**Kick-off: gesture-steered demonstration robot**

University labs and science centres want a robot that visitors can steer with arm gestures. We will build a Mecanum-wheeled robot with a camera turret that pans and tilts. Commands and video go over 2.4 GHz Wi-Fi. We plan 50 a year at a works cost of €6,000 each.

We are a small precision metalworking shop. One fitter assembles the robots, and the tooling money covers two small moulds at most.

**Transport.** It travels in a case measuring 620 × 620 × 620 mm inside, with its antenna on. It weighs no more than 15 kg. One person lifts it by its sides, and it must stand a 2 g jerk while lifted.

**Driving.** It works in dry exhibition halls at 5 to 35 °C. It needs 3 m/s on a cleared floor, and keeps to 1.2 m/s among people. Driving square into a wall at 1.2 m/s must bend nothing. It climbs 10° ramps, and crosses 20 mm cable ramps with all four wheels on the floor.

**Turret.** It carries a camera and radio of up to 0.3 kg together. It looks at least 80° to either side and 25° up and down, and sweeps 80° in half a second. Play in the turret must not show in the picture.

**Power.** Use a six-cell, 22.2 V lithium pack of no more than 100 Wh, the usual limit for carrying one on an aircraft. The robot runs for one hour at an average of 80 W. Staff change the pack without tools.

**Safety.** A stop button on the robot halts it from any speed and cuts motor power within 1 s. If the radio link drops, the robot stops and stays where it is.

**Service.** A part bent in a crash is changed at the stand with hand tools.

## Design

## The brief in newtons and joules

I size the loads at the 15 kg limit.

- **Ramp:** 15 × 9.81 × sin 10° = 26 N. On four wheels of 76 mm radius that is 0.49 N m each.
- **Wall at 1.2 m/s:** ½ × 15 × 1.2² = 10.8 J.
- **Lift at 2 g:** 15 × 9.81 × 2 / 2 = 147 N a side.
- **Cable ramp:** 20 mm under one wheel twists the four contact points by 20 / 4 = 5 mm each; under two opposite corners, by 20 / 2 = 10 mm.

## Choices that shape the robot

| Question | Option | Verdict |
|---|---|---|
| Wheels on the floor | Rigid chassis | A 20 mm ramp lifts a wheel, and a Mecanum robot then veers |
| | Rocking axle | Keeps contact, but tilts the wheels and cushions nothing |
| | **Double wishbones** | Wheels stay upright and sprung; more parts |
| Wall knocks | Rigid bar | Stopping 10.8 J in 2 mm takes 5.4 kN on average |
| | **Spring blades** | Longer stop, lower force |
| Turret drive | Geared servo | 0.5° of play shifts the picture 44 mm at 5 m |
| | **Direct drive, hollow shaft** | No gear play; cables pass through the axis |
| Body | Castings | Patterns cost too much for 50 a year |
| | Welded tube | Heat moves the pivots; more labour |
| | **Bolted plates** | No tooling; one bulkhead shape serves four places |

## Four corners that follow the floor

Both wishbones are 106 mm between pivots, so the wheel carrier stays upright. They swing 6° down and 16° up from ride height, which gives the wheel 10 mm of droop and 29 mm of bump. A cable ramp uses 5 mm under one wheel, but all 10 mm under two opposite corners. The carrier's lowest edge is 31 mm above the floor.

Two shocks a corner hang on shared pivot screws. At ride height each spring gives 3.6 N/mm × 6.5 mm = 23 N. The shocks end the travel both ways.

The bulkheads stand in pairs on shouldered ties. The ties are turned to suit each lot of plate, so each pair fits the 44.3 mm between the wishbones' bushes.

## Wheels and their drives

Each wheel has 16 rollers at 45°. A 44 mm tyre covers about 26° of the rim against a spacing of 22.5°, so one roller takes over before the last leaves the floor.

A 19:1 brushless gearmotor gives 3 N m rated against the 0.49 N m needed. At 435 rpm the robot does 2π × 0.076 × 435 / 60 = 3.46 m/s. The controller holds it to 1.2 m/s until the operator releases full speed.

The wheel's middle lies 49 mm from the motor's face, too far out to hang on the gearbox. The hub therefore has two bearings of its own, 38 mm apart, with the wheel's middle between them. A collar clamps the hub's slit tail on the shaft. Its M3 screw pulls about 3 kN, which grips with π × 0.12 × 3,000 × 0.010 = 11 N m against a 4.5 N m peak.

## Guards that give way and come back

Each guard is a 6 mm blade across the end of a wheel. At 1,100 N on its tip, the knee sees 1,100 × 144 mm on a section 6 × 19.7 mm, or about 408 MPa. Its curve raises that to an estimated 466 MPa. 7075-T6 yields near 500 MPa; 6061-T6 would stay bent.

The tip gives an estimated 14 mm, so two blades store 2 × ½ × 1,100 × 0.014 = 15 J when only their tips are hit. A nose on each tip therefore carries its roller 14 mm ahead of the knee's front edge. With a lead of only 5 mm, a flat wall would meet the knees when the tips had taken just 15 × (5 / 14)² = 2 J. At ride height the tyre is 18 mm behind the blade, measured level.

The blade's tang runs through both bulkheads, which take its moment in their own planes. Two bolts hold it to a bracket. No stay braces it, as that would take away the tip's travel.

## A turret without play

Yaw and pitch use the same 1.2 N m motor, housing and shaft, which halves the number of designs to make. I take 2.8 kg at a 100 mm radius of gyration, or 0.028 kg m². The torque then gives 43 rad/s², and an 80° sweep with a 300°/s ceiling takes about 0.4 s.

The 170 g counterweight sits 75 mm behind the pitch axis. Without it the motor would hold 0.17 × 9.81 × 0.075 = 0.13 N m all day.

The cheeks are bent sheet and won't line up two bores exactly. The idler therefore has a self-aligning bearing, in a housing that floats 2 mm and is screwed down once the cradle is together.

## Pieces and processes

| Pieces | Material | Process, and what it asks |
|---|---|---|
| Floor, deck, bulkheads | 6061-T6 | Laser-cut; critical holes from jigs |
| Covers, lids, shelves, cheeks | 5052-H32 | Laser-cut, some bent; simple bends |
| Guards | 7075-T6 | Water-jet cut flat; a laser can crack the edges |
| Wishbones, carriers, yoke base | 6061-T6 | Milled from block |
| Gimbal housings, snouts, wheel cores | 6061-T6 | Turned; related seats in one chucking |
| Hubs, gimbal shafts | 7075-T6 | Turned, then milled |
| Wheel plates | S355 | Laser-cut, 16 tabs bent |
| Roller liners and tyres | PA6, natural rubber | Moulded; draft on the liner |
| Top box, battery tray | PA12 | Nylon powder printing; no mould |
| Guard rollers | Acetal | Turned |

At 64 a robot we need 3,200 rollers a year, so both moulds go there. Motors, drivers, dampers, bearings, battery, camera and radio are bought; the shocks' springs are coiled to our drawing.

## Power, stopping and cables

The pack slides into a keyed tray behind a door with two thumb screws. The stop button makes the controller brake the wheels. A separate timer opens the motor relay after 0.8 s, whatever the controller does. A full-speed stop returns up to ½ × 15 × 3.46² = 90 J, and a resistor rated for 500 J pulses takes it.

Each motor lead hangs in one free bend to a clamp on the bulkhead, so wheel travel only flexes it. Turret cables pass through the yaw shaft's 18 mm bore.

## Building and servicing it

1. Press the bulkhead pairs together and screw them to the floor.
2. Add wishbones, carriers and shocks, then the electronics.
3. Fit the deck with its yaw drive, then wheels and guards.
4. Build the pitch stage on the bench, so that no pressing force reaches the yaw bearings.
5. Fit the head, the covers and the battery.

The drivers' plugs and the fuses are reached with a side cover off. A bent guard slides out after two bolts.

## Check against the brief

- **Case:** met; 562 × 556 × 554 mm in a 620 mm cube.
- **Mass:** not shown yet; 12 kg planned, though the parts as drawn may come to 13.6 kg of the 15 kg allowed, without the wheel brakes. To be weighed with them, and lightened if over.
- **Lifting:** strength met by calculation. The lifting loop on each side has a window 100 mm wide for four fingers, as 38 mm would take only about two; the grip is to be tested. The loop's two 15 × 3 mm legs see 147 × 37 / 45 = 121 MPa, against about 190 MPa yield. The 14 × 3 mm bar in front of the window sees 147 × 100 / 8 / (14 × 3² / 6) = 88 MPa, where a 5 mm bar could see 245 MPa. Beyond its screws the loop's flange is twisted, with 3 × 147 / 2 × 51 / (34 × 3²) = 37 MPa in shear. The backing is estimated at 110 MPa.
- **Speed:** met; 3.46 m/s against 3 m/s, held to 1.2 m/s by software.
- **Wall:** to be tested. Two blades can take the 10.8 J at their tips, by calculation. That alone takes 14 × √(10.8 / 15) = 12 mm of the 14 mm before a flat wall reaches the blades' knees, and the wheels may still be pushing: their peak, 4 × 4.5 / 0.076 = 237 N, brings it to about 13 mm. In a one-corner hit a single blade stores only 7.7 J. A full-speed crash bends the blades. With a wheel fully raised its tyre is only about 7 mm from the guard, and a hard knock can touch it. If the test shows either contact, the blades must be stiffened.
- **10° ramp:** torque met, 0.49 N m straight up and 0.70 N m diagonally against 3 N m rated; grip to be tested.
- **Cable ramps:** not shown. One wheel on a ramp uses 5 mm of the 10 mm droop, but a ramp under two opposite corners uses it all and leaves nothing for tolerances. The shocks must allow more.
- **Turret:** ±90° and ±30° against 80° and 25°, met. The sweep takes 0.4 s of the 0.5 s allowed, by calculation. A 0.3 kg load all at the camera needs about 0.4 N m, within the motor's rating. Without current the head leans on a padded stop.
- **Picture:** no gears, so no gear play; steadiness to be tested.
- **Running time:** 100 / 80 = 1.25 h, met at that average. The wheel brakes will draw power while they are open, and the hour leaves 100 − 80 = 20 W for them.
- **Battery:** met; 22.2 × 4.5 = 99.9 Wh against 100 Wh, changed by hand.
- **Stop button:** power cut met, 0.8 s after the button against 1 s. Halting in 0.6 s from full speed needs a grip of 3.46 / (0.6 × 9.81 × cos 45°) = 0.83, as the rollers hold only along their axles. Halting just before the power goes needs 0.83 × 0.6 / 0.8 = 0.62; to be tested.
- **Wi-Fi:** the radio and its 2.4 GHz antenna are in the model; gesture commands and video are to be tested over them.
- **Lost link:** missed. While the power is on, the controller brakes and holds the wheels, but after a power cut the robot can roll on a ramp, and the stop button cuts power too. Every wheel needs a spring-closed brake that opens only under power and holds well over 26 × 0.076 × cos 45° / 2 = 0.70 N m, as only two wheels hold the robot when it stands diagonally on the ramp. Behind the motors just 4 mm is free at full droop, so the brakes must sit beside the carriers and grip the wheels' inner plates, which is still to be worked out; they add cost and use up some of the 1.4 kg left.
- **Hall conditions:** the wheel bearings have shields only, which suits dry floors; temperature to be tested.
- **Crash repair:** met for the guards, with two bolts each, and the wheels, with four screws each. Changing a wishbone is to be tried. The bulkheads are pressed onto their ties, so a way to part them at the stand must be worked out.
- **Cost:** not costed; parts and the fitter's hours must be summed against €6,000 before release. Flat plates, shared gimbal parts and only two moulds serve it.

## Open points

The model below doesn't have these yet, and they hold up its release:

- wheel brakes
- more droop in the shocks

design.py (build123d, millimetres) builds the pieces and their assembly, and ends with product, the parts list, where each made piece names the folder of its shop programs. Its other words: bodies: what moves as one, the first standing still; joins: how the copies of a body hold; joints: a tree, each at 0 in the pose drawn; stops: copies that meet at the end of a range; loops: pins that close a linkage; rolls: how it runs on the floor; springs: their two ends; cables: drawn only; order: each copy with the way it comes from, and how far; show: about six seconds of the product at work; along: threaded on before the wire is fixed; yearly: how many are made in a year; spec: the ratings, loads, sizes and flows of such a product; drives: what moves each axis; tools: tool points with their payload; tolerances: datums, sizes and fits that matter, by piece. Part 1 of 4:

FILE: design.py
"""Gesture-steered Mecanum robot: four sprung wheels on double wishbones and a yaw and pitch camera turret.

The front is toward -y, the robot's left toward +x, and the yaw axis is the z axis.
"""
from collections import defaultdict
from math import asin, atan2, cos, degrees, dist, hypot, radians, sin, tan

from build123d import *


# ---------------------------------------------------------------- standard sizes
PITCH = {2: 0.4, 3: 0.5, 4: 0.7, 5: 0.8}
CLEAR = {2: 2.4, 3: 3.4, 4: 4.5, 5: 5.5}
LEAD_IN, TAP_SHORT, TAP_LONG = 0.4, 8, 9
PRESS, GLUE_GAP = 0.02, 0.03  # interference of a press fit, half as much under a bearing (k5); play for retaining compound
BEARINGS = {"108": (8, 22, 7, 12.6), "6802": (15, 24, 5, 17.9), "6805": (25, 37, 7, 28.8)}  # bore, outside, width, inner ring
SOCKET_H, SOCKET_WALL = 4, 0.8  # the keyed sockets of bought units

# ---------------------------------------------------------------- wheel
WHEEL_R, ROLLERS, ROLLER_ANGLE = 76, 16, 45
ROLLER_R, TYRE_L = 8.25, 44
ROLLER_CIRCLE = WHEEL_R - ROLLER_R
LINER_D, LINER_BORE, LINER_L, LINER_DRAFT = 8.2, 5.3, 46.2, 0.15  # plain bearing in each roller
LINER_COLLAR_D, LINER_COLLAR_L = 10.4, 16  # the tyre pushes along its roller against this collar
AXLE_D, AXLE_BORE, AXLE_L = 5, 3.4, 47  # its screw at 1.3 N m squeezes it with 205 MPa
RIM_T, RIM_R, RIM_BEND_R = 1.5, 61, 1.5
TAB_W, TAB_HOLE, TAB_RELIEF = 9, 3.3, 0.8
SPOKE_ROOT, SPOKE_TIP = -1, 4.5
RIM_WINDOWS, RIM_WINDOW_D, RIM_WINDOW_CIRCLE = 8, 23, 85
CORE_W, CORE_D, CORE_BORE, CORE_FLANGE, CORE_WEB, CORE_SPIGOT, CORE_SPIGOT_L, CORE_WAIST = 46, 56, 35, 6, 5.5, 39, 1.3, 39
RIM_SCREWS, RIM_PCD = 4, 48  # each of the four ways round lines the tabs up
TAB_HOLE_AT = AXLE_L / 2 * sin(radians(ROLLER_ANGLE))
TAB_RUN = (CORE_W / 2 - TAB_HOLE_AT) / sin(radians(ROLLER_ANGLE))
TAB_KNEE = TAB_HOLE_AT - TAB_RUN * cos(radians(ROLLER_ANGLE))
TAB_SETBACK = RIM_BEND_R * tan(radians(ROLLER_ANGLE / 2))

# ---------------------------------------------------------------- wheel drive
MOTOR_D, GEARBOX_L, MOTOR_L, MOTOR_PCD, MOTOR_PILOT = 42, 30, 68, 35, 28  # M3508 gearmotor: four M4 on a 35 circle
SHAFT_D, SHAFT_L, SHAFT_FLAT, SHAFT_FLAT_L = 10, 28, 4.5, 18
HUB_FLAT, HUB_FLAT_FROM = SHAFT_FLAT + 0.03, SHAFT_L - SHAFT_FLAT_L + 1  # the hub's D-bore backs up its clamp
CARRIER_T, CARRIER_W, CARRIER_LUG = 12, 44, 14
CARRIER_BORE = MOTOR_PILOT + 0.6  # it centres the snout; the motor floats in it until the hub has centred its shaft
BEARING_FLANGE_D, BEARING_FLANGE_T = 26, 1.1  # F6802
WHEEL_AT = 49  # this and the following count along the axle from the motor's face
SNOUT_START, SNOUT_FLANGE, SNOUT_END, SNOUT_D = 9, 17, 54, 27.4  # it reaches into the wheel, whose middle lies between the bearings
SNOUT_STEP, SNOUT_MOUTH = 13.6, 26.6  # the inner bearing's flange lies behind the clamp
HUB_START, HUB_SHOULDER, HUB_FLANGE, HUB_FACE = 2, SNOUT_END + BEARING_FLANGE_T, 56, 63
HUB_D, HUB_PCD, HUB_SPIGOT, HUB_SPIGOT_L, HUB_BORE, HUB_FLAT_TO = 34, 24, 15, 4, 10.5, 30
HUB_NECK, HUB_NECK_D, HUB_ACCESS = (18, 49.5), 14.6, 9
HUB_TAIL, HUB_TAIL_D, HUB_SLIT, HUB_SLIT_L = 10.2, 12, 2, 8  # four fingers, which the collar closes on the shaft
COLLAR_D, COLLAR_W, COLLAR_SLIT, COLLAR_SCREW_R, COLLAR_SEAT = 25, 8, 1.2, 8.6, 3  # its M3 at 1.8 N m grips with 11 N m
KEY_HOLE, KEY_ANGLE, KEY_Z, CARRIER_NOTCH = 4, -9, HUB_TAIL - COLLAR_W / 2, 26  # the key reaches that screw from below, past the motor's screws
CLIP_AT, CLIP_GROOVE, CLIP_GROOVE_W = 11.3, 14.3, 1.1  # DIN 471 15

# ---------------------------------------------------------------- suspension
WHEELBASE, PIVOT_X, PIVOT_SPAN, PIVOT_D = 330, 92, 76, 4
ARM_L, ARM_SLOPE, ARM_T, ARM_RAIL, ARM_FILLET = 106, 22, 10, 7, 3.5
DROOP, BUMP = -6, 16
BUSH_D, BUSH_L, BUSH_FLANGE_D, BUSH_FLANGE_T, PIVOT_PLAY = 5.5, 6, 9.5, 0.75, 0.15
FORK = CARRIER_W / 2 + PIVOT_PLAY + BUSH_FLANGE_T
NARROW_FORK = CARRIER_LUG / 2 + PIVOT_PLAY + BUSH_FLANGE_T
OUTER_X = PIVOT_X + ARM_L * cos(radians(ARM_SLOPE))
LOWER_Z = WHEEL_R - PIVOT_SPAN / 2 + ARM_L * sin(radians(ARM_SLOPE))
UPPER_Z = LOWER_Z + PIVOT_SPAN
MOTOR_X = OUTER_X - CARRIER_T / 2
TOWER_X, TOWER_Z, SHOCK_ON_ARM = 114, 202, 82
EYE_D, EYE_W, EYE_NECK, EYE_PLAY = 9, 7.7, 5.3, 0.15  # both shocks of a corner hang on the same two pivot screws
PIVOT_WASHER_D, PIVOT_WASHER_T = 9, 0.8  # ISO 7093 M3: it covers the bush's seat
SHOCK_D, SHOCK_BORE, SHOCK_BODY_L, SHOCK_ROD, PISTON_T = 13, 10, 52, 3.5, 4
SEAT_D, TOP_SEAT, LOW_SEAT, PISTON_AT, ROD_TIP = 19, 23, 16, 38, 11
SPRING_D, SPRING_WIRE, SPRING_COILS, SPRING_PRELOAD = 18, 1.8, 7, 6.5  # 3.6 N/mm: 23 N a spring carry the body at ride height
SHOCK_DAMPING = 120  # N s/m: 0.45 of critical, with 2.1 kg on a corner and a motion ratio of 0.46
SPRING_GUIDE = SPRING_D / 2 - SPRING_WIRE - 0.15


def shock_foot(lift=0):
    """Where the shocks' lower eyes lie (x, z) when the wishbones are lifted by so many degrees."""
    slope = radians(ARM_SLOPE - lift)
    return PIVOT_X + SHOCK_ON_ARM * cos(slope), UPPER_Z - SHOCK_ON_ARM * sin(slope)


SHOCK_L, SHOCK_OPEN, SHOCK_SHUT = (dist((TOWER_X, TOWER_Z), shock_foot(lift)) for lift in (0, DROOP, BUMP))
SPRING_L = SHOCK_L - TOP_SEAT - LOW_SEAT
BUMP_RUBBER_D, BUMP_RUBBER_L = 9, round(SHOCK_SHUT - SHOCK_BODY_L - LOW_SEAT - 3, 1)

# ---------------------------------------------------------------- body
PLATE_T, SHEET_T, SIDE_T, BULKHEAD_T = 2.5, 1.5, 1, 6
EDGE_BREAK = 0.3  # on both faces of floor and deck, round their outlines and windows
FLOOR_Z, DECK_Z = 71, 210  # top of the floor, underside of the deck
DECK_TOP = DECK_Z + PLATE_T
BODY_END = WHEELBASE / 2 + CARRIER_W / 2
BULKHEAD_Y = [end * (WHEELBASE / 2 + side * (CARRIER_W - BULKHEAD_T) / 2) for end in (-1, 1) for side in (-1, 1)]
TOP_SCREW_X, FOOT_SCREW_X = (25, 82), (40, 78)
TIES, TIE_D, TIE_SPIGOT, TIE_SPIGOT_L = [(44, 89), (94, 197)], 8, 5, 5.5  # they line up and space the two bulkheads of an axle
RAIL, RAIL_WALL, RAIL_CORNER, RAIL_X, RAIL_BOLT_Y = 15, 1, 1.5, 62.5, (-120, 0, 120)
RAIL_L, RAIL_PLAY = 2 * BODY_END - 1, 0.3
SLEEVE_D, SLEEVE_BORE, SLEEVE_HOLE, SLEEVE_L = 7, 4.6, 7.2, RAIL - RAIL_WALL + 0.3  # the nuts bear on sleeves, not on the hollow rails
POST, POST_X, POST_Y, POST_SCREW_Z = 8, 113.5, 72, (90, 191)
BACKING_T, BACKING_EYE, BACKING_PAD = 3, 6, (22, 36)  # it takes a lift by the side loop to the posts
SIDE_X, SIDE_Y, SIDE_WING, SIDE_GAP = POST_X + POST / 2 + BACKING_T, 92, 51, 0.5  # the wings pass between the shocks
DECK_W, DECK_WAIST, DECK_END = 126, 94, 194
LID_SCREW_X = 82
SHELF_T, SHELF_Z, SHELF_H, SHELF_L, SHELF_W, SHELF_SCREW_Y = 3, 150, 38, 52, 62, 20
NOSE_W, SEAM_Z, SEAM_GAP = 110, 131, 1
NOSE_SCREWS = [(x, z) for x in (-47, 47) for z in (140, 202)]
HATCH_SCREWS = [(-48, 79), (48, 79), (0, 126)]
DOOR_SCREWS, CLINCH_HOLE = [(-44, 104), (44, 104)], 5.4  # thumb screws in steel nuts hold the battery's door
BRACKET_X, BRACKET_Z, BRACKET_W, BRACKET_L, BRACKET_T, BRACKET_FOOT = 70, 129, 24, 37, 10, 6
BRACKET_SCREW_X, BRACKET_SCREW_Z = 6, 17
GUARD_T, GUARD_W, GUARD_KNEE_W, GUARD_Y, GUARD_TIP = 6, 16, 20, 256, 268
GUARD_TOP = BRACKET_Z - BRACKET_T / 2
GUARD_BOLT_Y = (205, 217)
TANG_W, TANG_END, TANG_WAIST, TANG_PLAY = 28, BODY_END - CARRIER_W - 2, 20, (0.3, 0.6)  # the guard's tang runs through both bulkheads, which take its moment in their own planes
BULKHEAD_WAIST = 93
BUMPER_D, BUMPER_W, BUMPER_LEAD = 26, 9.5, 14  # a flat wall bends the blades' tips this far before it meets their knees
BUMPER_Y = GUARD_Y + GUARD_W / 2 + BUMPER_LEAD - BUMPER_D / 2
BUMPER_AXLE, BUMPER_AXLE_L = 6, 16  # the shoulder of its screw runs right through the guard

# ---------------------------------------------------------------- supply and boards
BATTERY_W, BATTERY_L, BATTERY_H, BATTERY_Y, BATTERY_Z = 60, 140, 40, 43, 79
BATTERY_KEY = 7  # one long edge of the pack is cut off, so that it goes in one way only
TRAY_WALL, TRAY_L, TRAY_PLAY, TRAY_FOOT = 3, 99, 0.6, 5
TRAY_SNUG, TRAY_TAPER, TRAY_FLARE, TRAY_FLARE_L, TRAY_COLLAR = 0.3, (10, 25), 3.2, 4.5, 8
TRAY_SCREWS = [(x, y) for x in (-40, 40) for y in (14, 84)]
SOCKET_SCREW_X, SOCKET_FLANGE, SOCKET_NOSE, SOCKET_REACH, SOCKET_LEAD, SOCKET_TAIL, XT90_PITCH = 16, 4, (21, 10), 8, 0.8, 12, 11  # XT90 panel socket
PAD_T = BODY_END - BATTERY_Y - BATTERY_L + 2  # the door squeezes it by a third
BOARD_T, BOARD_CORNER, BOARD_HOLE, STANDOFF_D, STANDOFF_L = 1.6, 3, 3.2, 4.2, 10
BOARD_Z = FLOOR_Z - PLATE_T + STANDOFF_L
POWER_W, POWER_L, POWER_Y, CONTROL_W, CONTROL_L, CONTROL_Y, BOARD_INSET = 104, 100, -89, 90, 56, -8, 4.5
OUTLETS = {"front right": -35, "rear right": -21, "pitch": -7, "yaw": 7, "rear left": 21, "front left": 35}
POWER_PLUGS = {"battery": (-30, 42), "switch": (20, 44), "cut-off": (29, 44), "control": (46, 28), "brake": (42, -10),
               **{name: (x, -38) for name, x in OUTLETS.items()}}
CONTROL_PLUGS = {"front right": (-39, -8), "rear right": (-39, 8), "front left": (39, -8), "rear left": (39, 8),
                 "pitch": (-28, -22), "yaw": (-16, -22), "head": (0, -22), "power": (25, -22), "sensor": (-16, 17)}
DRIVER_X, DRIVER_Y, DRIVER_W, DRIVER_L, DRIVER_H = 94, 48, 25.8, 49.4, 11.5  # C620, which has no screw holes
DRIVER_SOCKETS = {"motor": (0, 19, 18, 9), "supply": (5.5, -19, 12, 7), "bus": (-7, -19, 8, 5)}  # x, y, width, depth
SERVO_W, SERVO_L, SERVO_SCREW = 32, 40, 12  # the gimbal drivers lie between the wheel drivers
SERVO_SOCKETS = {"supply": (7, -14, 12, 7), "bus": (-9, -14, 8, 5), "motor": (7, 14, 15, 7), "encoder": (-9, 14, 10, 5)}
RESISTOR_L, RESISTOR_W, RESISTOR_FOOT, RESISTOR_SCREW, RESISTOR_LUG = 50, 16, 2, (20, 11), 32  # 50 W in an aluminium case
CUT_OUT_L, CUT_OUT_W, CUT_OUT_H, CUT_OUT_CLIP, CUT_OUT_TAB = 20, 8, 4, 0.5, 14  # clipped on the resistor's back, and wired in line with it
MOTOR_LEAD, CLAMP_REACH, CLAMP_X, CLAMP_Z = 6.5, CARRIER_W / 2 - BULKHEAD_T, 37, 136
LEAD_OUTLET, LEAD_KNEE_Z, LEAD_SLANT, LEAD_TOP, LEAD_TURN = 14.5, 117, 14, 161, (33, 122)  # a motor's lead leaves at the top rim of its end cap
SWITCH_AT, SWITCH_W, SWITCH_L, SWITCH_SCREW = (14, 174), 22, 28, 21  # on the tail, as seen from behind
BUTTON_AT, BUTTON_D, BUTTON_HEAD = (-26, 174), 16, 26  # outside the turret's sweep

# ---------------------------------------------------------------- gimbal drive, the same for yaw and pitch; z = 0 is its mounting face
CAN_D, CAN_L, CAN_PILOT, CAN_PILOT_L, CAN_PCD, CAN_THREAD = 66, 51, 50, 3, 60, 11
FLUTES, FLUTE_R, FLUTE_DEPTH = 12, 5.5, 1.5
STATOR_D, STATOR_BORE, STATOR_L, STATOR_Z, WINDING = 54, 40.6, 32, -11, 3  # 1.2 N m is 15 kPa in the air gap
ROTOR_D, LIP_D, LIP_T, CAN_WALL = 40, 34, 1.5, -7
FRONT_BEARING_Z, REAR_BEARING_Z, PRELOAD_GAP = -5.5, -54, 1
SHIELD_Z, SHIELD_END, COVER_END, COVER_FLOOR, COVER_NOTCH = -55.5, -57, -66, 1.5, 26
SPINDLE_BORE, SPINDLE_END, SPINDLE_SHOULDER, SPINDLE_THREAD = 18, -62, 28.5, 1
FLANGE_D, FLANGE_Z, FLANGE_FACE, FLANGE_PCD, FLANGE_PILOT, FLANGE_PILOT_L = 48, 4.5, 15, 36, 23, 3
FLANGE_ANGLES = (50, 135, -135, -50)  # uneven, so that what it carries fits one way to the stop pin
NUT_D, NUT_COLLAR, NUT_END, NUT_SLOT, ENCODER_D, ENCODER_BORE, ENCODER_T = 33, (-56.5, -58), -63, 5, 40, 29, 3
READER_R, READER_W, READER_T, READER_FROM, READER_ARC, READER_SCREW_ANGLES = 23.5, 6, 3.5, 12, 60, (30, 60)
LEAD_SLOT, LEAD_AT, STATOR_LEAD = 5, 24, 3.2  # three 22 AWG wires in a sleeve
STOP_PIN_D, STOP_PIN_L, STOP_PIN_FROM, STOP_PIN_Z, STOP_R, STOP_MARGIN = 5, 26, 17, 8, 42, 2
BUFFER_D, BUFFER_BORE, BUFFER_H = 18.5, 8.2, 6
STOP_PIN_SEAT = FLANGE_D / 2 - STOP_PIN_FROM + 0.5
YAW_RANGE, PITCH_RANGE = 90, 30

# ---------------------------------------------------------------- turret; the head's sizes count from the pitch axis
YOKE_T, YOKE_W, YOKE_L, YOKE_R = 8, 108, 70, 48
YOKE_POCKET, YOKE_POCKET_Y, YOKE_POCKET_DEPTH = (44, 16), 33, 6  # in its underside
YOKE_Z = DECK_Z + FLANGE_FACE
PITCH_Z, CHEEK_X, CHEEK_T, CHEEK_W, CHEEK_BEND_R = 328, 88, 4, 70, 5
CHEEK_KNEE, CHEEK_SLANT, CHEEK_TOE, CHEEK_SCREW, CHEEK_SCREW_Y = 50, 35, 62, 53, 20
CHEEK_H = PITCH_Z - YOKE_Z - YOKE_T
CHEEK_WINDOW, CHEEK_WINDOW_AT = (18, 34), 30
CHEEK_PIN_D, CHEEK_PIN_Y, CHEEK_EAR = 3, 29, 7
IDLER_D, IDLER_BOSS, IDLER_PCD, IDLER_FLANGE, IDLER_CAP, IDLER_BEARING_Z = 54, 26, 42, 3, 8, -3
IDLER_FLOAT, IDLER_END_PLAY = 2, 1.5  # the idler follows the pitch shaft so far across and along it
IDLER_PRESS = 0.006  # 8 k5 under the 108 bearing
CRADLE_X, CRADLE_T, CRADLE_TOP, CRADLE_FOOT, CRADLE_REAR = 22, 6, 44, -26, 48
NOSE_Y, NOSE_TOP, NOSE_CHIN, LENS_Z = -136, 36, -8, 14
CRADLE_TAIL, CRADLE_TAIL_TOP, CRADLE_POCKET = 88, 2, 4.5
WEIGHT_D, WEIGHT_AT = 25, (75, -12)  # it brings the head's centre of mass over the pitch axis
TRUNNION_L = CHEEK_X - FLANGE_FACE - CRADLE_X - CRADLE_T
TRUNNION_D, TRUNNION_FLANGE, STANDOFF_FLATS, STANDOFF_STUD = 27, 7, 7, 8
CRADLE_FLOOR_Y, BOX_SCREW_Y, VISOR_SCREW_Y = (-86, -65, -44), (-44, 34), (-116, -78)
VISOR_T, VISOR_W, VISOR_L = 2, 72, 70
FACE_W, FACE_H, FACE_T, FACE_SCREW_Z, LENS_D, CAMERA_W, CAMERA_L, CAMERA_SCREW = 62, 46, 4, 16, 14, 28, 24, 10
IMU_Y, IMU_W, IMU_H, IMU_SCREW = -65, 26, 18, 8
BOX_FRONT, BOX_REAR, BOX_TOP, BOX_BROW, BOX_SUMP, BOX_WALL = -85, 92, 106, 62, 17, 2.5
BOX_NOSE_W, BOX_TAIL_W, BOX_BEVEL = 134, 162, 20
BOX_SEAM_W, BOX_SEAM_DEPTH, BOX_PANEL_W, BOX_FLANK, BOX_FLANK_AT = 1.2, 0.7, 124, (48, 34), (62, 65)
LID_T, LID_W, LID_FRONT, LID_REAR, LID_LIP = 2, 130, -70, 86, 9
LID_SCREWS = [(x, y) for x in (-57, 57) for y in (-28, 40)]
LID_VENTS, LID_VENT_W, LID_VENT_ARC = (28, 46), 4, 170
RADIO_Y, RADIO_L, RADIO_H, RADIO_SCREW_X, RADIO_BOSS, RADIO_SOCKET_X, BOX_CABLE_Y = 34, 46, 18, 42, 6, 8, -12
SMA_HOLE, ANTENNA_L = 6.5, 116  # SMA bulkhead socket, 1/4-36


# ================================================================ sketches and features that many pieces use
def outline(corners, plane=Plane.XY):
    """A closed outline through corners (x, y) or (x, y, radius)."""
    with BuildSketch(plane) as sketch:
        Polygon(*[c[:2] for c in corners], align=None)
        for radius in sorted({c[2] for c in corners if len(c) > 2}):
            spots = [c[:2] for c in corners if c[2:] == (radius,)]
            fillet([v for v in sketch.vertices() if min(dist(s, (v.X, v.Y)) for s in spots) < 1e-6], radius)
    return sketch.sketch


def both_sides(half):
    """Corners on +x, followed by their mirror images."""
    return half + [(-x, *rest) for x, *rest in reversed(half)]


def both_ends(half):
    """Corners on +y, followed by their mirror images."""
    return half + [(x, -y, *rest) for x, y, *rest in reversed(half)]


def chamfered(corners):
    """A turned profile (r, z), in which a third number breaks that corner."""
    points = []
    for before, corner, after in zip(corners[-1:] + corners[:-1], corners, corners[1:] + corners[:1]):
        if len(corner) == 2:
            points.append(corner)
            continue
        for other in (before, after):
            share = corner[2] / dist(corner[:2], other[:2])
            points.append(tuple(a + (b - a) * share for a, b in zip(corner[:2], other[:2])))
    return points


def section(corners):
    """The half section of a round piece about z."""
    return outline(chamfered(corners), Plane.XZ)


def bent_strip(corners, thickness, radius, plane):
    """The section of a bent sheet: corners run along its outside, and each bend turns left."""
    ways = [Vector(b[0] - a[0], b[1] - a[1]).normalized() for a, b in zip(corners, corners[1:])]
    normals = [Vector(-w.Y, w.X) for w in ways]
    mitres = [normals[0], *((a + b) / (1 + a.dot(b)) for a, b in zip(normals, normals[1:])), normals[-1]]
    inside = [(x + m.X * thickness, y + m.Y * thickness) for (x, y), m in zip(corners, mitres)]
    rounded = lambda run, r: [run[0], *((*c, r) for c in run[1:-1]), run[-1]]
    return outline(rounded(corners, radius + thickness) + rounded(inside, radius)[::-1], plane)


def along(point, way, across=None):
    """The place at a point whose z points that way."""
    return Plane(origin=point, x_dir=across, z_dir=way).location


def on_circle(diameter, count=4, start=45):
    return [(diameter / 2 * cos(radians(start + k * 360 / count)), diameter / 2 * sin(radians(start + k * 360 / count))) for k in range(count)]


def at_angles(diameter, angles):
    return [on_circle(diameter, 1, angle)[0] for angle in angles]


def corners_of(x, y):
    return [(a * x, b * y) for a in (-1, 1) for b in (-1, 1)]


class TappedHole(BasePartObject):
    """A metric thread down from z = 0, with its tap drill three pitches deeper."""

    def __init__(self, d, depth):
        core, floor = (d - PITCH[d]) / 2, -depth - 3 * PITCH[d]
        face = Face(Wire.make_polygon([(0, 0, 0), (d / 2, 0, 0), (d / 2, 0, -depth), (core, 0, -depth), (core, 0, floor), (0, 0, floor - 0.6 * core)]))
        super().__init__(Solid.revolve(face, 360, Axis.Z), mode=Mode.SUBTRACT)


class BlindHole(BasePartObject):
    """A flat-bottomed hole down from z = 0."""

    def __init__(self, d, depth):
        super().__init__(Solid.make_cylinder(d / 2, depth, Plane.XY.offset(-depth)), mode=Mode.SUBTRACT)


class Socket(BasePartObject):
    """The shroud of a plug, standing on z = 0; one corner is filled as its key."""

    def __init__(self, width, depth):
        x, y = width / 2 - SOCKET_WALL, depth / 2 - SOCKET_WALL
        room = Face(Wire.make_polygon([(-x, -y), (x, -y), (x, y - 1), (x - 1, y), (-x, y)]))
        super().__init__(Solid.extrude(Face.make_rect(width, depth) - room, (0, 0, SOCKET_H)))


ON_FLOOR = (Align.CENTER, Align.CENTER, Align.MIN)
HANGING = (Align.CENTER, Align.CENTER, Align.MAX)


def make_tube(d, bore, length, start=0.0):
    with BuildPart() as part:
        with BuildSketch(Plane.XY.offset(start)):
            Circle(d / 2)
            Circle(bore / 2, mode=Mode.SUBTRACT)
        extrude(amount=length)
    return part.part


def make_round(corners):
    with BuildPart() as part:
        revolve(section(corners), Axis.Z)
    return part.part


# ================================================================ wheel
def tyre_radius(s):
    """The roller's radius at s from its middle, so that the rollers together make a true circle."""
    return WHEEL_R - hypot(ROLLER_CIRCLE, s * cos(radians(ROLLER_ANGLE)))


def liner_skin(end):
    """The liner's outside (r, z) from -end to end: a collar in the middle, and draft toward both ends."""
    root, collar = LINER_COLLAR_L / 2, LINER_COLLAR_D / 2
    half = [(collar - LINER_DRAFT, root), (LINER_D / 2 + LINER_DRAFT, root), (LINER_D / 2 + LINER_DRAFT * (LINER_L / 2 - end) / (LINER_L / 2 - root), end)]
    return [(r, -z) for r, z in reversed(half)] + [(collar, 0)] + half


def make_roller_tyre():
    end, rim = TYRE_L / 2, tyre_radius(TYRE_L / 2)
    with BuildPart() as part:
        with BuildSketch(Plane.XZ):
            with BuildLine():
                Polyline((rim, -end), *liner_skin(end), (rim, end))
                ThreePointArc((rim, end), (ROLLER_R, 0), (rim, -end))
            make_face()
        revolve(axis=Axis.Z)
    return part.part


def make_roller_liner():
    return make_round([(LINER_BORE / 2, -LINER_L / 2), *liner_skin(LINER_L / 2), (LINER_BORE / 2, LINER_L / 2)])


def make_roller_axle():
    return make_tube(AXLE_D, AXLE_BORE, AXLE_L, -AXLE_L / 2)


def rim_sketch(hand):
    """The part of a wheel plate that stays flat: a disc with a spoke for each roller."""
    inner, outer, root = ROLLER_CIRCLE - TAB_W / 2, ROLLER_CIRCLE + TAB_W / 2, TAB_KNEE - TAB_SETBACK - TAB_RELIEF
    spoke = [(RIM_R - 5, SPOKE_ROOT), (RIM_R, SPOKE_ROOT), (outer, SPOKE_TIP), (outer, root), (inner, root), (RIM_R - 5, root)]
    with BuildSketch() as sketch:
        Circle(RIM_R)
        with PolarLocations(0, ROLLERS):
            Polygon(*[(x, hand * y) for x, y in spoke[::hand]], align=None)
        Circle(CORE_SPIGOT / 2 + 0.1, mode=Mode.SUBTRACT)
        with PolarLocations(RIM_PCD / 2, RIM_SCREWS):
            Circle(CLEAR[4] / 2, mode=Mode.SUBTRACT)
        with PolarLocations(RIM_WINDOW_CIRCLE / 2, RIM_WINDOWS):
            Circle(RIM_WINDOW_D / 2, mode=Mode.SUBTRACT)
    return sketch.sketch


def make_tab(hand):
    """One tab of a wheel plate, bent square to its roller."""
    slant = Vector(0, hand * cos(radians(ROLLER_ANGLE)), -sin(radians(ROLLER_ANGLE)))
    knee = Vector(ROLLER_CIRCLE, hand * TAB_KNEE, 0)
    outward = Vector(0, hand * sin(radians(ROLLER_ANGLE)), cos(radians(ROLLER_ANGLE)))
    start = knee - Vector(0, hand * TAB_SETBACK, 0)
    with BuildPart() as part:
        with BuildSketch(Plane(start + Vector(0, 0, RIM_T / 2), x_dir=(1, 0, 0), z_dir=(0, hand, 0))) as root:
            Rectangle(TAB_W, RIM_T)
        extrude(root.sketch, TAB_RELIEF, dir=(0, -hand, 0))
        revolve(root.sketch, Axis(start - Vector(0, 0, RIM_BEND_R), (-hand, 0, 0)), ROLLER_ANGLE)
        with BuildSketch(Plane(knee + slant * TAB_RUN, x_dir=slant, z_dir=outward)):
            Circle(TAB_W / 2)
            Rectangle(TAB_RUN - TAB_SETBACK, TAB_W, align=(Align.MAX, Align.CENTER))
            Circle(TAB_HOLE / 2, mode=Mode.SUBTRACT)
        extrude(amount=RIM_T)
    return part.part


def make_wheel_plate(hand):
    tab = make_tab(hand)
    with BuildPart() as part:
        extrude(rim_sketch(hand), RIM_T)
        with PolarLocations(0, ROLLERS):
            add(tab)
    return part.part


def make_right_hand_plate():
    return make_wheel_plate(1)


def make_left_hand_plate():
    return make_wheel_plate(-1)


CORE_SEAT = HUB_FACE - WHEEL_AT + CORE_W / 2
CORE_PROFILE = [(CORE_BORE / 2, -CORE_SPIGOT_L, LEAD_IN), (CORE_SPIGOT / 2, -CORE_SPIGOT_L, LEAD_IN), (CORE_SPIGOT / 2, 0), (CORE_D / 2, 0), (CORE_D / 2, CORE_FLANGE),
                (CORE_WAIST / 2, CORE_FLANGE), (CORE_WAIST / 2, CORE_W - CORE_FLANGE), (CORE_D / 2, CORE_W - CORE_FLANGE), (CORE_D / 2, CORE_W), (CORE_SPIGOT / 2, CORE_W),
                (CORE_SPIGOT / 2, CORE_W + CORE_SPIGOT_L, LEAD_IN), (CORE_BORE / 2, CORE_W + CORE_SPIGOT_L), (CORE_BORE / 2, CORE_SEAT + CORE_WEB),
                (HUB_SPIGOT / 2, CORE_SEAT + CORE_WEB), (HUB_SPIGOT / 2, CORE_SEAT, LEAD_IN), (CORE_BORE / 2, CORE_SEAT)]
RIM_SCREW_SPOTS, WHEEL_SCREWS = on_circle(RIM_PCD, RIM_SCREWS, 0), on_circle(HUB_PCD, 4, 0)


def make_wheel_core():
    with BuildPart() as part:
        revolve(section(CORE_PROFILE), Axis.Z)
        with Locations(*RIM_SCREW_SPOTS):
            Hole(4 / 2)
        with Locations(*WHEEL_SCREWS):
            Hole(CLEAR[4] / 2)
    return part.part


# ================================================================ wheel drive
JOURNAL, SNOUT_SEAT = (BEARINGS["6802"][0] + PRESS / 2) / 2, (BEARINGS["6802"][1] + GLUE_GAP) / 2
HUB_END = HUB_FACE + HUB_SPIGOT_L
HUB_PROFILE = [(SHAFT_D / 2, HUB_START, LEAD_IN), (HUB_TAIL_D / 2, HUB_START, 0.3), (HUB_TAIL_D / 2, HUB_TAIL), (JOURNAL, HUB_TAIL, LEAD_IN), (JOURNAL, CLIP_AT), (CLIP_GROOVE / 2, CLIP_AT),
               (CLIP_GROOVE / 2, CLIP_AT + CLIP_GROOVE_W), (JOURNAL, CLIP_AT + CLIP_GROOVE_W), (JOURNAL, HUB_NECK[0]), (HUB_NECK_D / 2, HUB_NECK[0]),
               (HUB_NECK_D / 2, HUB_NECK[1]), (JOURNAL, HUB_NECK[1]), (JOURNAL, HUB_SHOULDER), (JOURNAL + 1.25, HUB_SHOULDER),
               (JOURNAL + 1.25, HUB_FLANGE), (HUB_D / 2, HUB_FLANGE, LEAD_IN), (HUB_D / 2, HUB_FACE, LEAD_IN), (HUB_SPIGOT / 2 - 0.02, HUB_FACE),
               (HUB_SPIGOT / 2 - 0.02, HUB_END, LEAD_IN), (HUB_BORE / 2, HUB_END), (HUB_BORE / 2, HUB_FLAT_TO), (SHAFT_D / 2, HUB_FLAT_TO)]


def make_wheel_hub():
    """It runs in two bearings of its own, and its slit tail is clamped on the motor's shaft."""
    with BuildPart() as part:
        revolve(section(HUB_PROFILE), Axis.Z)
        with Locations((0, HUB_FLAT, HUB_FLAT_FROM)):
            Box(SHAFT_D / 2, 1, HUB_FLAT_TO - HUB_FLAT_FROM, align=(Align.CENTER, Align.MIN, Align.MIN))
        with Locations(*WHEEL_SCREWS):
            Hole(4 / 2)
        with Locations(*on_circle(MOTOR_PCD)):  # the motor's screws go in past these
            Hole(HUB_ACCESS / 2)
        with Locations((0, 0, HUB_START)), PolarLocations(HUB_TAIL_D / 2, 4):
            Box(HUB_TAIL_D / 2, HUB_SLIT, HUB_SLIT_L, align=ON_FLOOR, mode=Mode.SUBTRACT)
    return part.part


KEY_WAY = Pos(0, 0, KEY_Z) * Rot(0, 0, KEY_ANGLE)
COLLAR_SCREW = along((COLLAR_SEAT, COLLAR_SCREW_R, 0), (1, 0, 0))
KEY_MOUTH = KEY_WAY * along(((CARRIER_NOTCH + COLLAR_SCREW_R * sin(radians(KEY_ANGLE))) / cos(radians(KEY_ANGLE)), COLLAR_SCREW_R, 0), (1, 0, 0))
KEY_DEPTH = 18


def make_hub_collar():
    """Its screw crosses the slit along x."""
    with BuildPart() as part:
        add(make_tube(COLLAR_D, HUB_TAIL_D + 0.02, COLLAR_W, -COLLAR_W / 2))
        Box(COLLAR_SLIT, COLLAR_D, COLLAR_W, align=(Align.CENTER, Align.MIN, Align.CENTER), mode=Mode.SUBTRACT)
        with Locations(COLLAR_SCREW):
            Cylinder(2.85, COLLAR_D, align=ON_FLOOR, mode=Mode.SUBTRACT)
            BlindHole(CLEAR[3], COLLAR_SEAT)
            BlindHole(3, COLLAR_D)
    return part.part


SNOUT_PROFILE = [(SNOUT_MOUTH / 2, SNOUT_START), (CARRIER_BORE / 2 - 0.02, SNOUT_START, LEAD_IN), (CARRIER_BORE / 2 - 0.02, CARRIER_T), (CARRIER_W / 2, CARRIER_T),
                 (CARRIER_W / 2, SNOUT_FLANGE, LEAD_IN), (SNOUT_D / 2, SNOUT_FLANGE), (SNOUT_D / 2, SNOUT_END, 0.3), (SNOUT_SEAT, SNOUT_END, 0.3),
                 (SNOUT_SEAT, SNOUT_STEP, 0.3), (SNOUT_MOUTH / 2, SNOUT_STEP)]


def make_bearing_snout():
    with BuildPart() as part:
        revolve(section(SNOUT_PROFILE), Axis.Z)
        with Locations(*on_circle(MOTOR_PCD)):
            Hole(CLEAR[4] / 2)
    return part.part


def make_wheel_carrier():
    """x points down, z outward from the motor's face; the hub's clamp turns in its bore."""
    end, side, lug = PIVOT_SPAN / 2 + 7, CARRIER_W / 2, CARRIER_LUG / 2
    with BuildPart() as part:
        extrude(outline(both_ends([(-end, lug, 2), (-27, lug, 4), (-19, side, 4), (end, side, 2), (end, 13, 2), (CARRIER_NOTCH, 13, 5)])), CARRIER_T)
        Hole(CARRIER_BORE / 2)
        with Locations(KEY_MOUTH * Pos(0, 0, 1)):
            BlindHole(KEY_HOLE, KEY_DEPTH + 1)
        with Locations(*on_circle(MOTOR_PCD)):
            Hole(CLEAR[4] / 2)
        with Locations(*[along((x * PIVOT_SPAN / 2, side, CARRIER_T / 2), (0, 1, 0)) for x in (-1, 1)]):
            BlindHole(PIVOT_D, CARRIER_W)
    return part.part


def make_gearmotor():
    r = MOTOR_D / 2
    with BuildPart() as part:
        revolve(section([(0, -MOTOR_L), (r - 3, -MOTOR_L, 1.5), (r - 3, 8 - MOTOR_L), (r, 8 - MOTOR_L, 1), (r, -GEARBOX_L - 1), (r - 1, -GEARBOX_L), (r, 1 - GEARBOX_L),
                         (r, -20), (r - 1, -20), (r - 1, -13), (r, -13), (r, 0, 0.5), (MOTOR_PILOT / 2 - 0.02, 0), (MOTOR_PILOT / 2 - 0.02, 1.5, LEAD_IN),
                         (SHAFT_D / 2 + 0.03, 1.5), (SHAFT_D / 2 + 0.03, -16), (0, -16)]), Axis.Z)
        with Locations(*on_circle(MOTOR_PCD)):
            BlindHole(4, 10)
        with Locations((0, 0, 21 - MOTOR_L)), PolarLocations(r, 8, 22.5):  # cooling slots
            Box(4, 5, 16, mode=Mode.SUBTRACT)
    return part.part


def make_motor_shaft():
    with BuildPart() as part:
        revolve(section([(0, -16), (SHAFT_D / 2 - 0.01, -16), (SHAFT_D / 2 - 0.01, SHAFT_L, 0.5), (0, SHAFT_L)]), Axis.Z)
        with Locations((0, SHAFT_FLAT, SHAFT_L)):
            Box(SHAFT_D, 2, SHAFT_FLAT_L, align=(Align.CENTER, Align.MIN, Align.MAX), mode=Mode.SUBTRACT)
    return part.part


def make_circlip():
    with BuildPart() as part:
        with BuildSketch():
            with Locations((0.4, 0)):
                Circle(8.9)
            Circle(CLIP_GROOVE / 2, mode=Mode.SUBTRACT)
            Rectangle(10, 2, align=(Align.MAX, Align.CENTER), mode=Mode.SUBTRACT)
        extrude(amount=1)
    return part.part


# ================================================================ suspension
def make_wishbone(corners, window, shock_pin=False):
    """x runs from the inner to the outer pivot."""
    with BuildPart() as part:
        extrude(outline(both_ends(corners)), ARM_T / 2, both=True)
        extrude(outline(both_ends(window)), ARM_T, both=True, mode=Mode.SUBTRACT)
        with BuildSketch(Plane.XZ):
            with Locations((ARM_L / 2, 0)):
                SlotCenterToCenter(ARM_L, ARM_T)
        extrude(amount=CARRIER_W, both=True, mode=Mode.INTERSECT)
        with Locations(*[along((x, CARRIER_W, 0), (0, 1, 0)) for x in (0, ARM_L)]):
            BlindHole(BUSH_D, 2 * CARRIER_W)
        if shock_pin:
            with Locations(along((SHOCK_ON_ARM, CARRIER_W / 2, 0), (0, 1, 0))):
                BlindHole(PIVOT_D, CARRIER_W)
    return part.part


ARM_ROOT = [(10, FORK, ARM_FILLET), (-ARM_T / 2, FORK), (-ARM_T / 2, FORK + ARM_RAIL)]
ARM_END = ARM_L + ARM_T / 2
LOWER_ARM = ARM_ROOT + [(ARM_END, FORK + ARM_RAIL), (ARM_END, FORK), (ARM_L - 15, FORK, ARM_FILLET)]
LOWER_WINDOW = [(15, FORK, 5), (ARM_L - 24, FORK, 5)]
WAIST = NARROW_FORK + ARM_RAIL
UPPER_ARM = ARM_ROOT + [(16, FORK + ARM_RAIL, 10), (54, WAIST, 10), (SHOCK_ON_ARM - 5, WAIST, ARM_FILLET), (SHOCK_ON_ARM - 5, CARRIER_W / 2, 1),
                        (SHOCK_ON_ARM + 5, CARRIER_W / 2, 1), (SHOCK_ON_ARM + 5, WAIST, ARM_FILLET), (ARM_END, WAIST), (ARM_END, NARROW_FORK),
                        (ARM_L - 16, NARROW_FORK, ARM_FILLET)]
UPPER_WINDOW = [(16, FORK, ARM_FILLET), (52, NARROW_FORK + 1, 10), (SHOCK_ON_ARM - 8, NARROW_FORK + 1, ARM_FILLET)]


def make_lower_wishbone():
    return make_wishbone(LOWER_ARM, LOWER_WINDOW)


def make_upper_wishbone():
    return make_wishbone(UPPER_ARM, UPPER_WINDOW, shock_pin=True)


def make_pivot_bush():
    bore, tight = PIVOT_D / 2 + 0.015, BUSH_D / 2 + 0.02  # sold oversize for an H7 seat
    return make_round([(bore, -BUSH_L + BUSH_FLANGE_T), (tight, -BUSH_L + BUSH_FLANGE_T, 0.3), (tight, 0), (BUSH_FLANGE_D / 2, 0),
                       (BUSH_FLANGE_D / 2, BUSH_FLANGE_T), (bore, BUSH_FLANGE_T)])


def make_shock_body():
    """The upper eye lies on y at the origin; the piston meets the end of the bore at full droop."""
    top, bottom = TOP_SEAT - 5, PISTON_AT + PISTON_T + SHOCK_OPEN - SHOCK_L
    r, bore, guide = SHOCK_D / 2, SHOCK_BORE / 2, SHOCK_ROD / 2 + 0.03
    with BuildPart() as part:
        revolve(section([(0, -3), (EYE_NECK / 2, -3), (EYE_NECK / 2, -9), (8, -9, 1.5), (8, -17), (r, -17), (r, 4 - TOP_SEAT), (SEAT_D / 2, 4 - TOP_SEAT, 0.5),
                         (SEAT_D / 2, -TOP_SEAT), (SPRING_GUIDE, -TOP_SEAT), (SPRING_GUIDE, -TOP_SEAT - 3), (r, -TOP_SEAT - 3), (r, -SHOCK_BODY_L, 1.5), (guide, -SHOCK_BODY_L),
                         (guide, -bottom), (bore, -bottom), (bore, -top), (0, -top)]), Axis.Z)
        Cylinder(EYE_D / 2, EYE_W, rotation=(90, 0, 0))
        Cylinder(PIVOT_D / 2 + 0.02, EYE_D, rotation=(90, 0, 0), mode=Mode.SUBTRACT)
    return part.part


def make_shock_rod():
    """From the lower eye's centre."""
    piston, rod, bore = SHOCK_L - PISTON_AT, SHOCK_ROD / 2, SHOCK_BORE / 2 - 0.03
    return make_round([(0, ROD_TIP), (1.5, ROD_TIP, 0.3), (1.5, LOW_SEAT + 3), (rod, LOW_SEAT + 3), (rod, piston - PISTON_T), (bore, piston - PISTON_T), (bore, piston), (0, piston)])


def make_shock_rod_end():
    with BuildPart() as part:
        revolve(section([(0, 3), (EYE_NECK / 2, 3), (EYE_NECK / 2, LOW_SEAT - 6), (SEAT_D / 2, LOW_SEAT - 1.5), (SEAT_D / 2, LOW_SEAT), (SPRING_GUIDE, LOW_SEAT),
                         (SPRING_GUIDE, LOW_SEAT + 3), (1.5, LOW_SEAT + 3), (1.5, ROD_TIP - 2), (0, ROD_TIP - 2)]), Axis.Z)
        Cylinder(EYE_D / 2, EYE_W, rotation=(90, 0, 0))
        Cylinder(PIVOT_D / 2 + 0.02, EYE_D, rotation=(90, 0, 0), mode=Mode.SUBTRACT)
    return part.part


def make_shock_spring():
    """The room that the coils take up at ride height"""
    return make_tube(SPRING_D, SPRING_D - 2 * SPRING_WIRE, SPRING_L)


# ================================================================ body
def mirrored(*spots):
    return [(side * x, z) for x, z in spots for side in (-1, 1)]


BULKHEAD_PIVOTS = mirrored((PIVOT_X, LOWER_Z), (PIVOT_X, UPPER_Z), (TOWER_X, TOWER_Z))
BULKHEAD_TIES, BRACKET_SCREWS = mirrored(*TIES), mirrored((BRACKET_SCREW_X, BRACKET_SCREW_Z))
BULKHEAD_THREADS = {3: NOSE_SCREWS + HATCH_SCREWS, 4: mirrored((CLAMP_X, CLAMP_Z), *[(BRACKET_X + x, BRACKET_Z + z) for x, z in BRACKET_SCREWS])}
BULKHEAD_EDGE_THREADS = {1: mirrored(*[(x, DECK_Z) for x in TOP_SCREW_X]), -1: mirrored(*[(x, FLOOR_Z) for x in FOOT_SCREW_X])}


def make_bulkhead():
    """Drawn as seen from the front, y up from the ground; it carries the pivots and shock towers of both sides."""
    near, far, lug, notch = RAIL_X - RAIL / 2 - RAIL_PLAY, RAIL_X + RAIL / 2 + RAIL_PLAY, PIVOT_X + 7.5, RAIL + RAIL_PLAY
    half = [(near, FLOOR_Z), (near, FLOOR_Z + notch, RAIL_CORNER), (far, FLOOR_Z + notch, RAIL_CORNER), (far, FLOOR_Z),
            (lug, FLOOR_Z, 7), (lug, LOWER_Z + 5, 7), (BULKHEAD_WAIST, LOWER_Z + 14, 10), (BULKHEAD_WAIST, UPPER_Z - 12, 10), (lug, UPPER_Z - 5, 7), (lug, UPPER_Z + 5, 7),
            (94, UPPER_Z + 12, 6), (94, 181, 8), (TOWER_X + 7, TOWER_Z - 3, 6), (TOWER_X + 7, DECK_Z, 7),
            (far, DECK_Z), (far, DECK_Z - notch, RAIL_CORNER), (near, DECK_Z - notch, RAIL_CORNER), (near, DECK_Z)]
    with BuildPart() as part:
        extrude(outline(both_sides(half)), BULKHEAD_T / 2, both=True)
        with BuildSketch():
            with Locations((0, BATTERY_Z)):  # the battery slides through
                RectangleRounded(BATTERY_W + 6, BATTERY_H + 2, 2.5, align=(Align.CENTER, Align.MIN))
            with Locations((0, 169)):  # switch and stop button
                RectangleRounded(82, 52, 6)
                RectangleRounded(36, 66, 6)
            with Locations((0, 143)):  # motor leads
                RectangleRounded(56, 24, 5)
            with Locations(*mirrored((66, 171))):
                RectangleRounded(38, 34, 6)
            with Locations(*mirrored((BRACKET_X, GUARD_TOP - GUARD_T / 2))):
                Rectangle(TANG_W + TANG_PLAY[0], GUARD_T + TANG_PLAY[1])
            with Locations(*mirrored((68, 101))):
                RectangleRounded(32, 18, 7)
            with Locations(*mirrored((69, 135))):
                SlotOverall(24, 9)
        extrude(amount=BULKHEAD_T, both=True, mode=Mode.SUBTRACT)
        with Locations(*BULKHEAD_PIVOTS):
            Hole(PIVOT_D / 2)
        with Locations(*BULKHEAD_TIES):
            Hole(TIE_SPIGOT / 2)
        with Locations(*DOOR_SCREWS):
            Hole(CLINCH_HOLE / 2)
        for size, spots in BULKHEAD_THREADS.items():
            with Locations(*spots):
                Hole(size / 2)
        with Locations(*[along((x, z, 0), (0, way, 0)) for way, spots in BULKHEAD_EDGE_THREADS.items() for x, z in spots]):
            TappedHole(3, TAP_LONG)
    return part.part


TIE_L, TIE_TIGHT = CARRIER_W - 2 * BULKHEAD_T, (TIE_SPIGOT + PRESS) / 2  # turned to suit each lot of plate: a pair of bulkheads is as wide as the carrier, within 0.1
TIE_PROFILE = both_ends([(0, TIE_L / 2 + TIE_SPIGOT_L), (TIE_TIGHT, TIE_L / 2 + TIE_SPIGOT_L, LEAD_IN), (TIE_TIGHT, TIE_L / 2), (TIE_D / 2, TIE_L / 2)])


def make_bulkhead_tie():
    return make_round(TIE_PROFILE)


def board_holes(width, length, y=0):
    return [(a, y + b) for a, b in corners_of(width / 2 - BOARD_INSET, length / 2 - BOARD_INSET)]


def stop_buffers(swing):
    """Where the two buffers stand that the stop pin of a gimbal drive meets just past its range."""
    angle = radians(swing + STOP_MARGIN) + asin((BUFFER_D + STOP_PIN_D) / 2 / STOP_R)
    return [(STOP_R * cos(angle), side * STOP_R * sin(angle)) for side in (-1, 1)]


FOOT_SCREWS = [(side * x, y) for y in BULKHEAD_Y for x in FOOT_SCREW_X for side in (-1, 1)]
TOP_SCREWS = [(side * x, y) for y in BULKHEAD_Y for x in TOP_SCREW_X for side in (-1, 1)]
RAIL_BOLTS = [(side * RAIL_X, y) for side in (-1, 1) for y in RAIL_BOLT_Y]
POSTS = corners_of(POST_X, POST_Y)
STANDOFFS = board_holes(POWER_W, POWER_L, POWER_Y) + board_holes(CONTROL_W, CONTROL_L, CONTROL_Y)
SWITCH_SCREWS = [(SWITCH_AT[0] + side * SWITCH_SCREW, SWITCH_AT[1]) for side in (-1, 1)]
SERVO_SCREWS = [(0, -SERVO_SCREW), (0, SERVO_SCREW)]
RESISTOR_SCREWS = [(side * RESISTOR_SCREW[0], side * RESISTOR_SCREW[1]) for side in (-1, 1)]

FLOOR_THREADS = [(x, BATTERY_Y + y) for x, y in TRAY_SCREWS] + [(x, y - WHEELBASE / 2) for x, y in RESISTOR_SCREWS]
SERVO_HOLES = [(side * DRIVER_X, y) for side in (-1, 1) for _, y in SERVO_SCREWS]
YAW_BUFFERS = [(y, -x) for x, y in stop_buffers(YAW_RANGE)]


def make_floor_plate():
    with BuildPart() as part:
        extrude(outline(both_sides(both_ends([(83, BODY_END + 2, 4), (83, SIDE_Y + 44, 6), (SIDE_X + 3, SIDE_Y + 2, 6)]))), PLATE_T)
        with Locations(*FOOT_SCREWS, *POSTS, *SERVO_HOLES):
            Hole(CLEAR[3] / 2)
        with Locations(*RAIL_BOLTS):
            Hole(CLEAR[4] / 2)
        with Locations(*STANDOFFS):
            Hole(STANDOFF_D / 2)
        with Locations(*FLOOR_THREADS):
            Hole(3 / 2)
        with BuildSketch():  # lightening under the battery, and air for the power board
            with Locations((0, BATTERY_Y + TRAY_L / 2)):
                RectangleRounded(50, 70, 8)
            with Locations((0, POWER_Y)), GridLocations(14, 0, 5, 1):
                SlotOverall(64, 8, rotation=90)
            with Locations((0, CONTROL_Y)):
                RectangleRounded(64, 44, 8)
            with Locations((0, BATTERY_Y - 7)):
                RectangleRounded(88, 24, 8)
            with Locations(*mirrored((38, WHEELBASE / 2))):
                RectangleRounded(48, 20, 8)
            with Locations(*mirrored((41, BATTERY_Y + TRAY_L / 2))):
                RectangleRounded(18, 50, 6)
            with Locations(*corners_of(89, 93)):
                RectangleRounded(28, 26, 8)
        extrude(amount=PLATE_T, mode=Mode.SUBTRACT)
    return part.part


def make_deck_plate():
    with BuildPart() as part:
        extrude(outline(both_sides(both_ends([(DECK_WAIST, DECK_END, 6), (DECK_WAIST, SIDE_Y + 30, 6), (DECK_W, SIDE_Y + 4, 6)]))), PLATE_T)
        Hole(CAN_PILOT / 2 + 0.1)
        with Locations(*TOP_SCREWS, *POSTS, *on_circle(CAN_PCD)):
            Hole(CLEAR[3] / 2)
        with Locations(*RAIL_BOLTS):
            Hole(CLEAR[4] / 2)
        with Locations(*YAW_BUFFERS):
            Hole(CLEAR[5] / 2)
        with Locations(*corners_of(LID_SCREW_X, POST_Y)):
            Hole(3 / 2)
        with BuildSketch():
            with Locations((-98, 0), (98, 0)):  # the drivers are reached through these
                RectangleRounded(42, 124, 8)
        extrude(amount=PLATE_T, mode=Mode.SUBTRACT)
    return part.part


def make_side_lid():
    edge = DECK_W + 2
    with BuildPart() as part:
        extrude(outline([(74, -SIDE_Y + 4, 4), (edge, -SIDE_Y + 4, 4), (edge, 68, 6), (edge - 20, SIDE_Y + 14, 6), (74, SIDE_Y + 14, 4),
                         (74, 42, 3), (60, 28, 3), (60, 10, 3), (74, 10, 3)]), SHEET_T)
        with Locations(*[(x, end * POST_Y) for x in (LID_SCREW_X, POST_X) for end in (-1, 1)]):
            Hole(CLEAR[3] / 2)
    return part.part


def make_frame_rail():
    with BuildPart() as part:
        with BuildSketch(Plane.XZ):
            RectangleRounded(RAIL, RAIL, RAIL_CORNER)
            Rectangle(RAIL - 2 * RAIL_WALL, RAIL - 2 * RAIL_WALL, mode=Mode.SUBTRACT)
        extrude(amount=RAIL_L / 2, both=True)
        with Locations(*[(0, y, RAIL / 2) for y in RAIL_BOLT_Y]):
            Hole(CLEAR[4] / 2)
            BlindHole(SLEEVE_HOLE, RAIL / 2)
    return part.part


def make_rail_sleeve():
    return make_tube(SLEEVE_D, SLEEVE_BORE, SLEEVE_L)


def make_post():
    height = DECK_Z - FLOOR_Z
    with BuildPart() as part:
        Box(POST, POST, height, align=ON_FLOOR)
        with Locations(along((0, 0, height), (0, 0, 1)), along((0, 0, 0), (0, 0, -1))):
            TappedHole(3, TAP_LONG)
        with Locations(*[along((POST / 2, 0, z - FLOOR_Z), (1, 0, 0)) for z in POST_SCREW_Z]):
            BlindHole(3, POST)
    return part.part


SIDE_H, SIDE_MID = DECK_Z - FLOOR_Z - 2 * SIDE_GAP, (DECK_Z + FLOOR_Z) / 2
SIDE_WING_RUN = SIDE_WING * cos(radians(45))
SIDE_SECTION = [(-SIDE_Y - SIDE_WING_RUN, SIDE_WING_RUN), (-SIDE_Y, 0), (SIDE_Y, 0), (SIDE_Y + SIDE_WING_RUN, SIDE_WING_RUN)]
SHELF_SCREW_Z = SHELF_Z - SHELF_H / 2
SIDE_SCREWS = mirrored(*[(POST_Y, z - SIDE_MID) for z in POST_SCREW_Z], (SHELF_SCREW_Y, SHELF_SCREW_Z - SIDE_MID))


def make_side_cover():
    """x runs along the robot, y up from the cover's middle, z inward from its outer face."""
    with BuildPart() as part:
        extrude(bent_strip(SIDE_SECTION, SIDE_T, SIDE_T, Plane.XZ), SIDE_H / 2, both=True)
        with Locations(*SIDE_SCREWS):
            Hole(CLEAR[3] / 2)
    return part.part


def make_side_backing():
    """A cross behind the side cover, in the cover's x and y: its middle lies behind shelf and loop, its ends on the posts"""
    low, high = (z - SIDE_MID for z in POST_SCREW_Z)
    foot, top = (SHELF_Z - drop - SIDE_MID for drop in (SHELF_H, 0))
    near, far, (root, flank) = POST_Y - BACKING_EYE, POST_Y + BACKING_EYE, BACKING_PAD
    with BuildPart() as part:
        extrude(outline(both_sides([(root, foot, 10), (near, low - BACKING_EYE, 4), (far, low - BACKING_EYE, 4), (far, low + BACKING_EYE - 2, 4), (flank, foot + 10, 8),
                                    (flank, top - 6, 8), (far, high - 2, 4), (far, high + BACKING_EYE, 4), (near + 2, high + BACKING_EYE, 4), (root - 4, top, 10)])), BACKING_T)
        with Locations(*SIDE_SCREWS):
            Hole(CLEAR[3] / 2)
    return part.part


SHELF_LAP, LOOP_W, LOOP_L, LOOP_WINDOW, LOOP_WINDOW_AT = 8, 130, 58, (100, 34), 27  # the window takes four fingers
SHELF_SECTION, LOOP_SECTION = ([(-SHELF_LAP, 0), (SHELF_H / 2, 0), (SHELF_H / 2, leg)] for leg in (SHELF_L, LOOP_L))


def make_side_angle(corners, width, window=None):
    """The shelf and the loop under it lie back to back on two screws; z points outward from the side cover."""
    with BuildPart() as part:
        extrude(bent_strip(corners, SHELF_T, SHELF_T, Plane.XZ), width / 2, both=True)
        fillet(part.edges().filter_by(Axis.X).group_by(Axis.Z)[-1], 4)
        with Locations((0, -SHELF_SCREW_Y), (0, SHELF_SCREW_Y)):
            Hole(CLEAR[3] / 2)
        if window:
            with BuildSketch(Plane.YZ.offset(SHELF_H / 2)):
                with Locations((0, LOOP_WINDOW_AT)):
                    RectangleRounded(*window, 4)
            extrude(amount=-SHELF_T, mode=Mode.SUBTRACT)
    return part.part


def make_side_shelf():
    return make_side_angle(SHELF_SECTION, SHELF_W)


def make_side_loop():
    return make_side_angle(LOOP_SECTION, LOOP_W, LOOP_WINDOW)


def make_end_panel(low, high, screws, size=3):
    with BuildPart() as part:
        with BuildSketch():
            with Locations((0, (low + high) / 2)):
                RectangleRounded(NOSE_W, high - low, 2)
            with Locations(*screws):
                Circle(CLEAR[size] / 2, mode=Mode.SUBTRACT)
        extrude(amount=SHEET_T)
    return part.part


def make_end_cover():
    return make_end_panel(SEAM_Z + SEAM_GAP, DECK_Z - SIDE_GAP, NOSE_SCREWS)


def make_end_hatch():
    return make_end_panel(FLOOR_Z + SIDE_GAP, SEAM_Z, HATCH_SCREWS)


def make_switch_panel():
    """The tail's end cover"""
    cover = make_end_panel(SEAM_Z + SEAM_GAP, DECK_Z - SIDE_GAP, NOSE_SCREWS + SWITCH_SCREWS)
    with BuildPart() as part:
        add(cover)
        with BuildSketch():
            with Locations(BUTTON_AT):
                Circle(BUTTON_D / 2 + 0.15)
            with Locations(SWITCH_AT):
                RectangleRounded(SWITCH_L + 0.6, SWITCH_W + 0.6, 1)
        extrude(amount=SHEET_T, mode=Mode.SUBTRACT)
    return part.part


def make_battery_door():
    """The tail's hatch"""
    return make_end_panel(FLOOR_Z + SIDE_GAP, SEAM_Z, DOOR_SCREWS, 4)
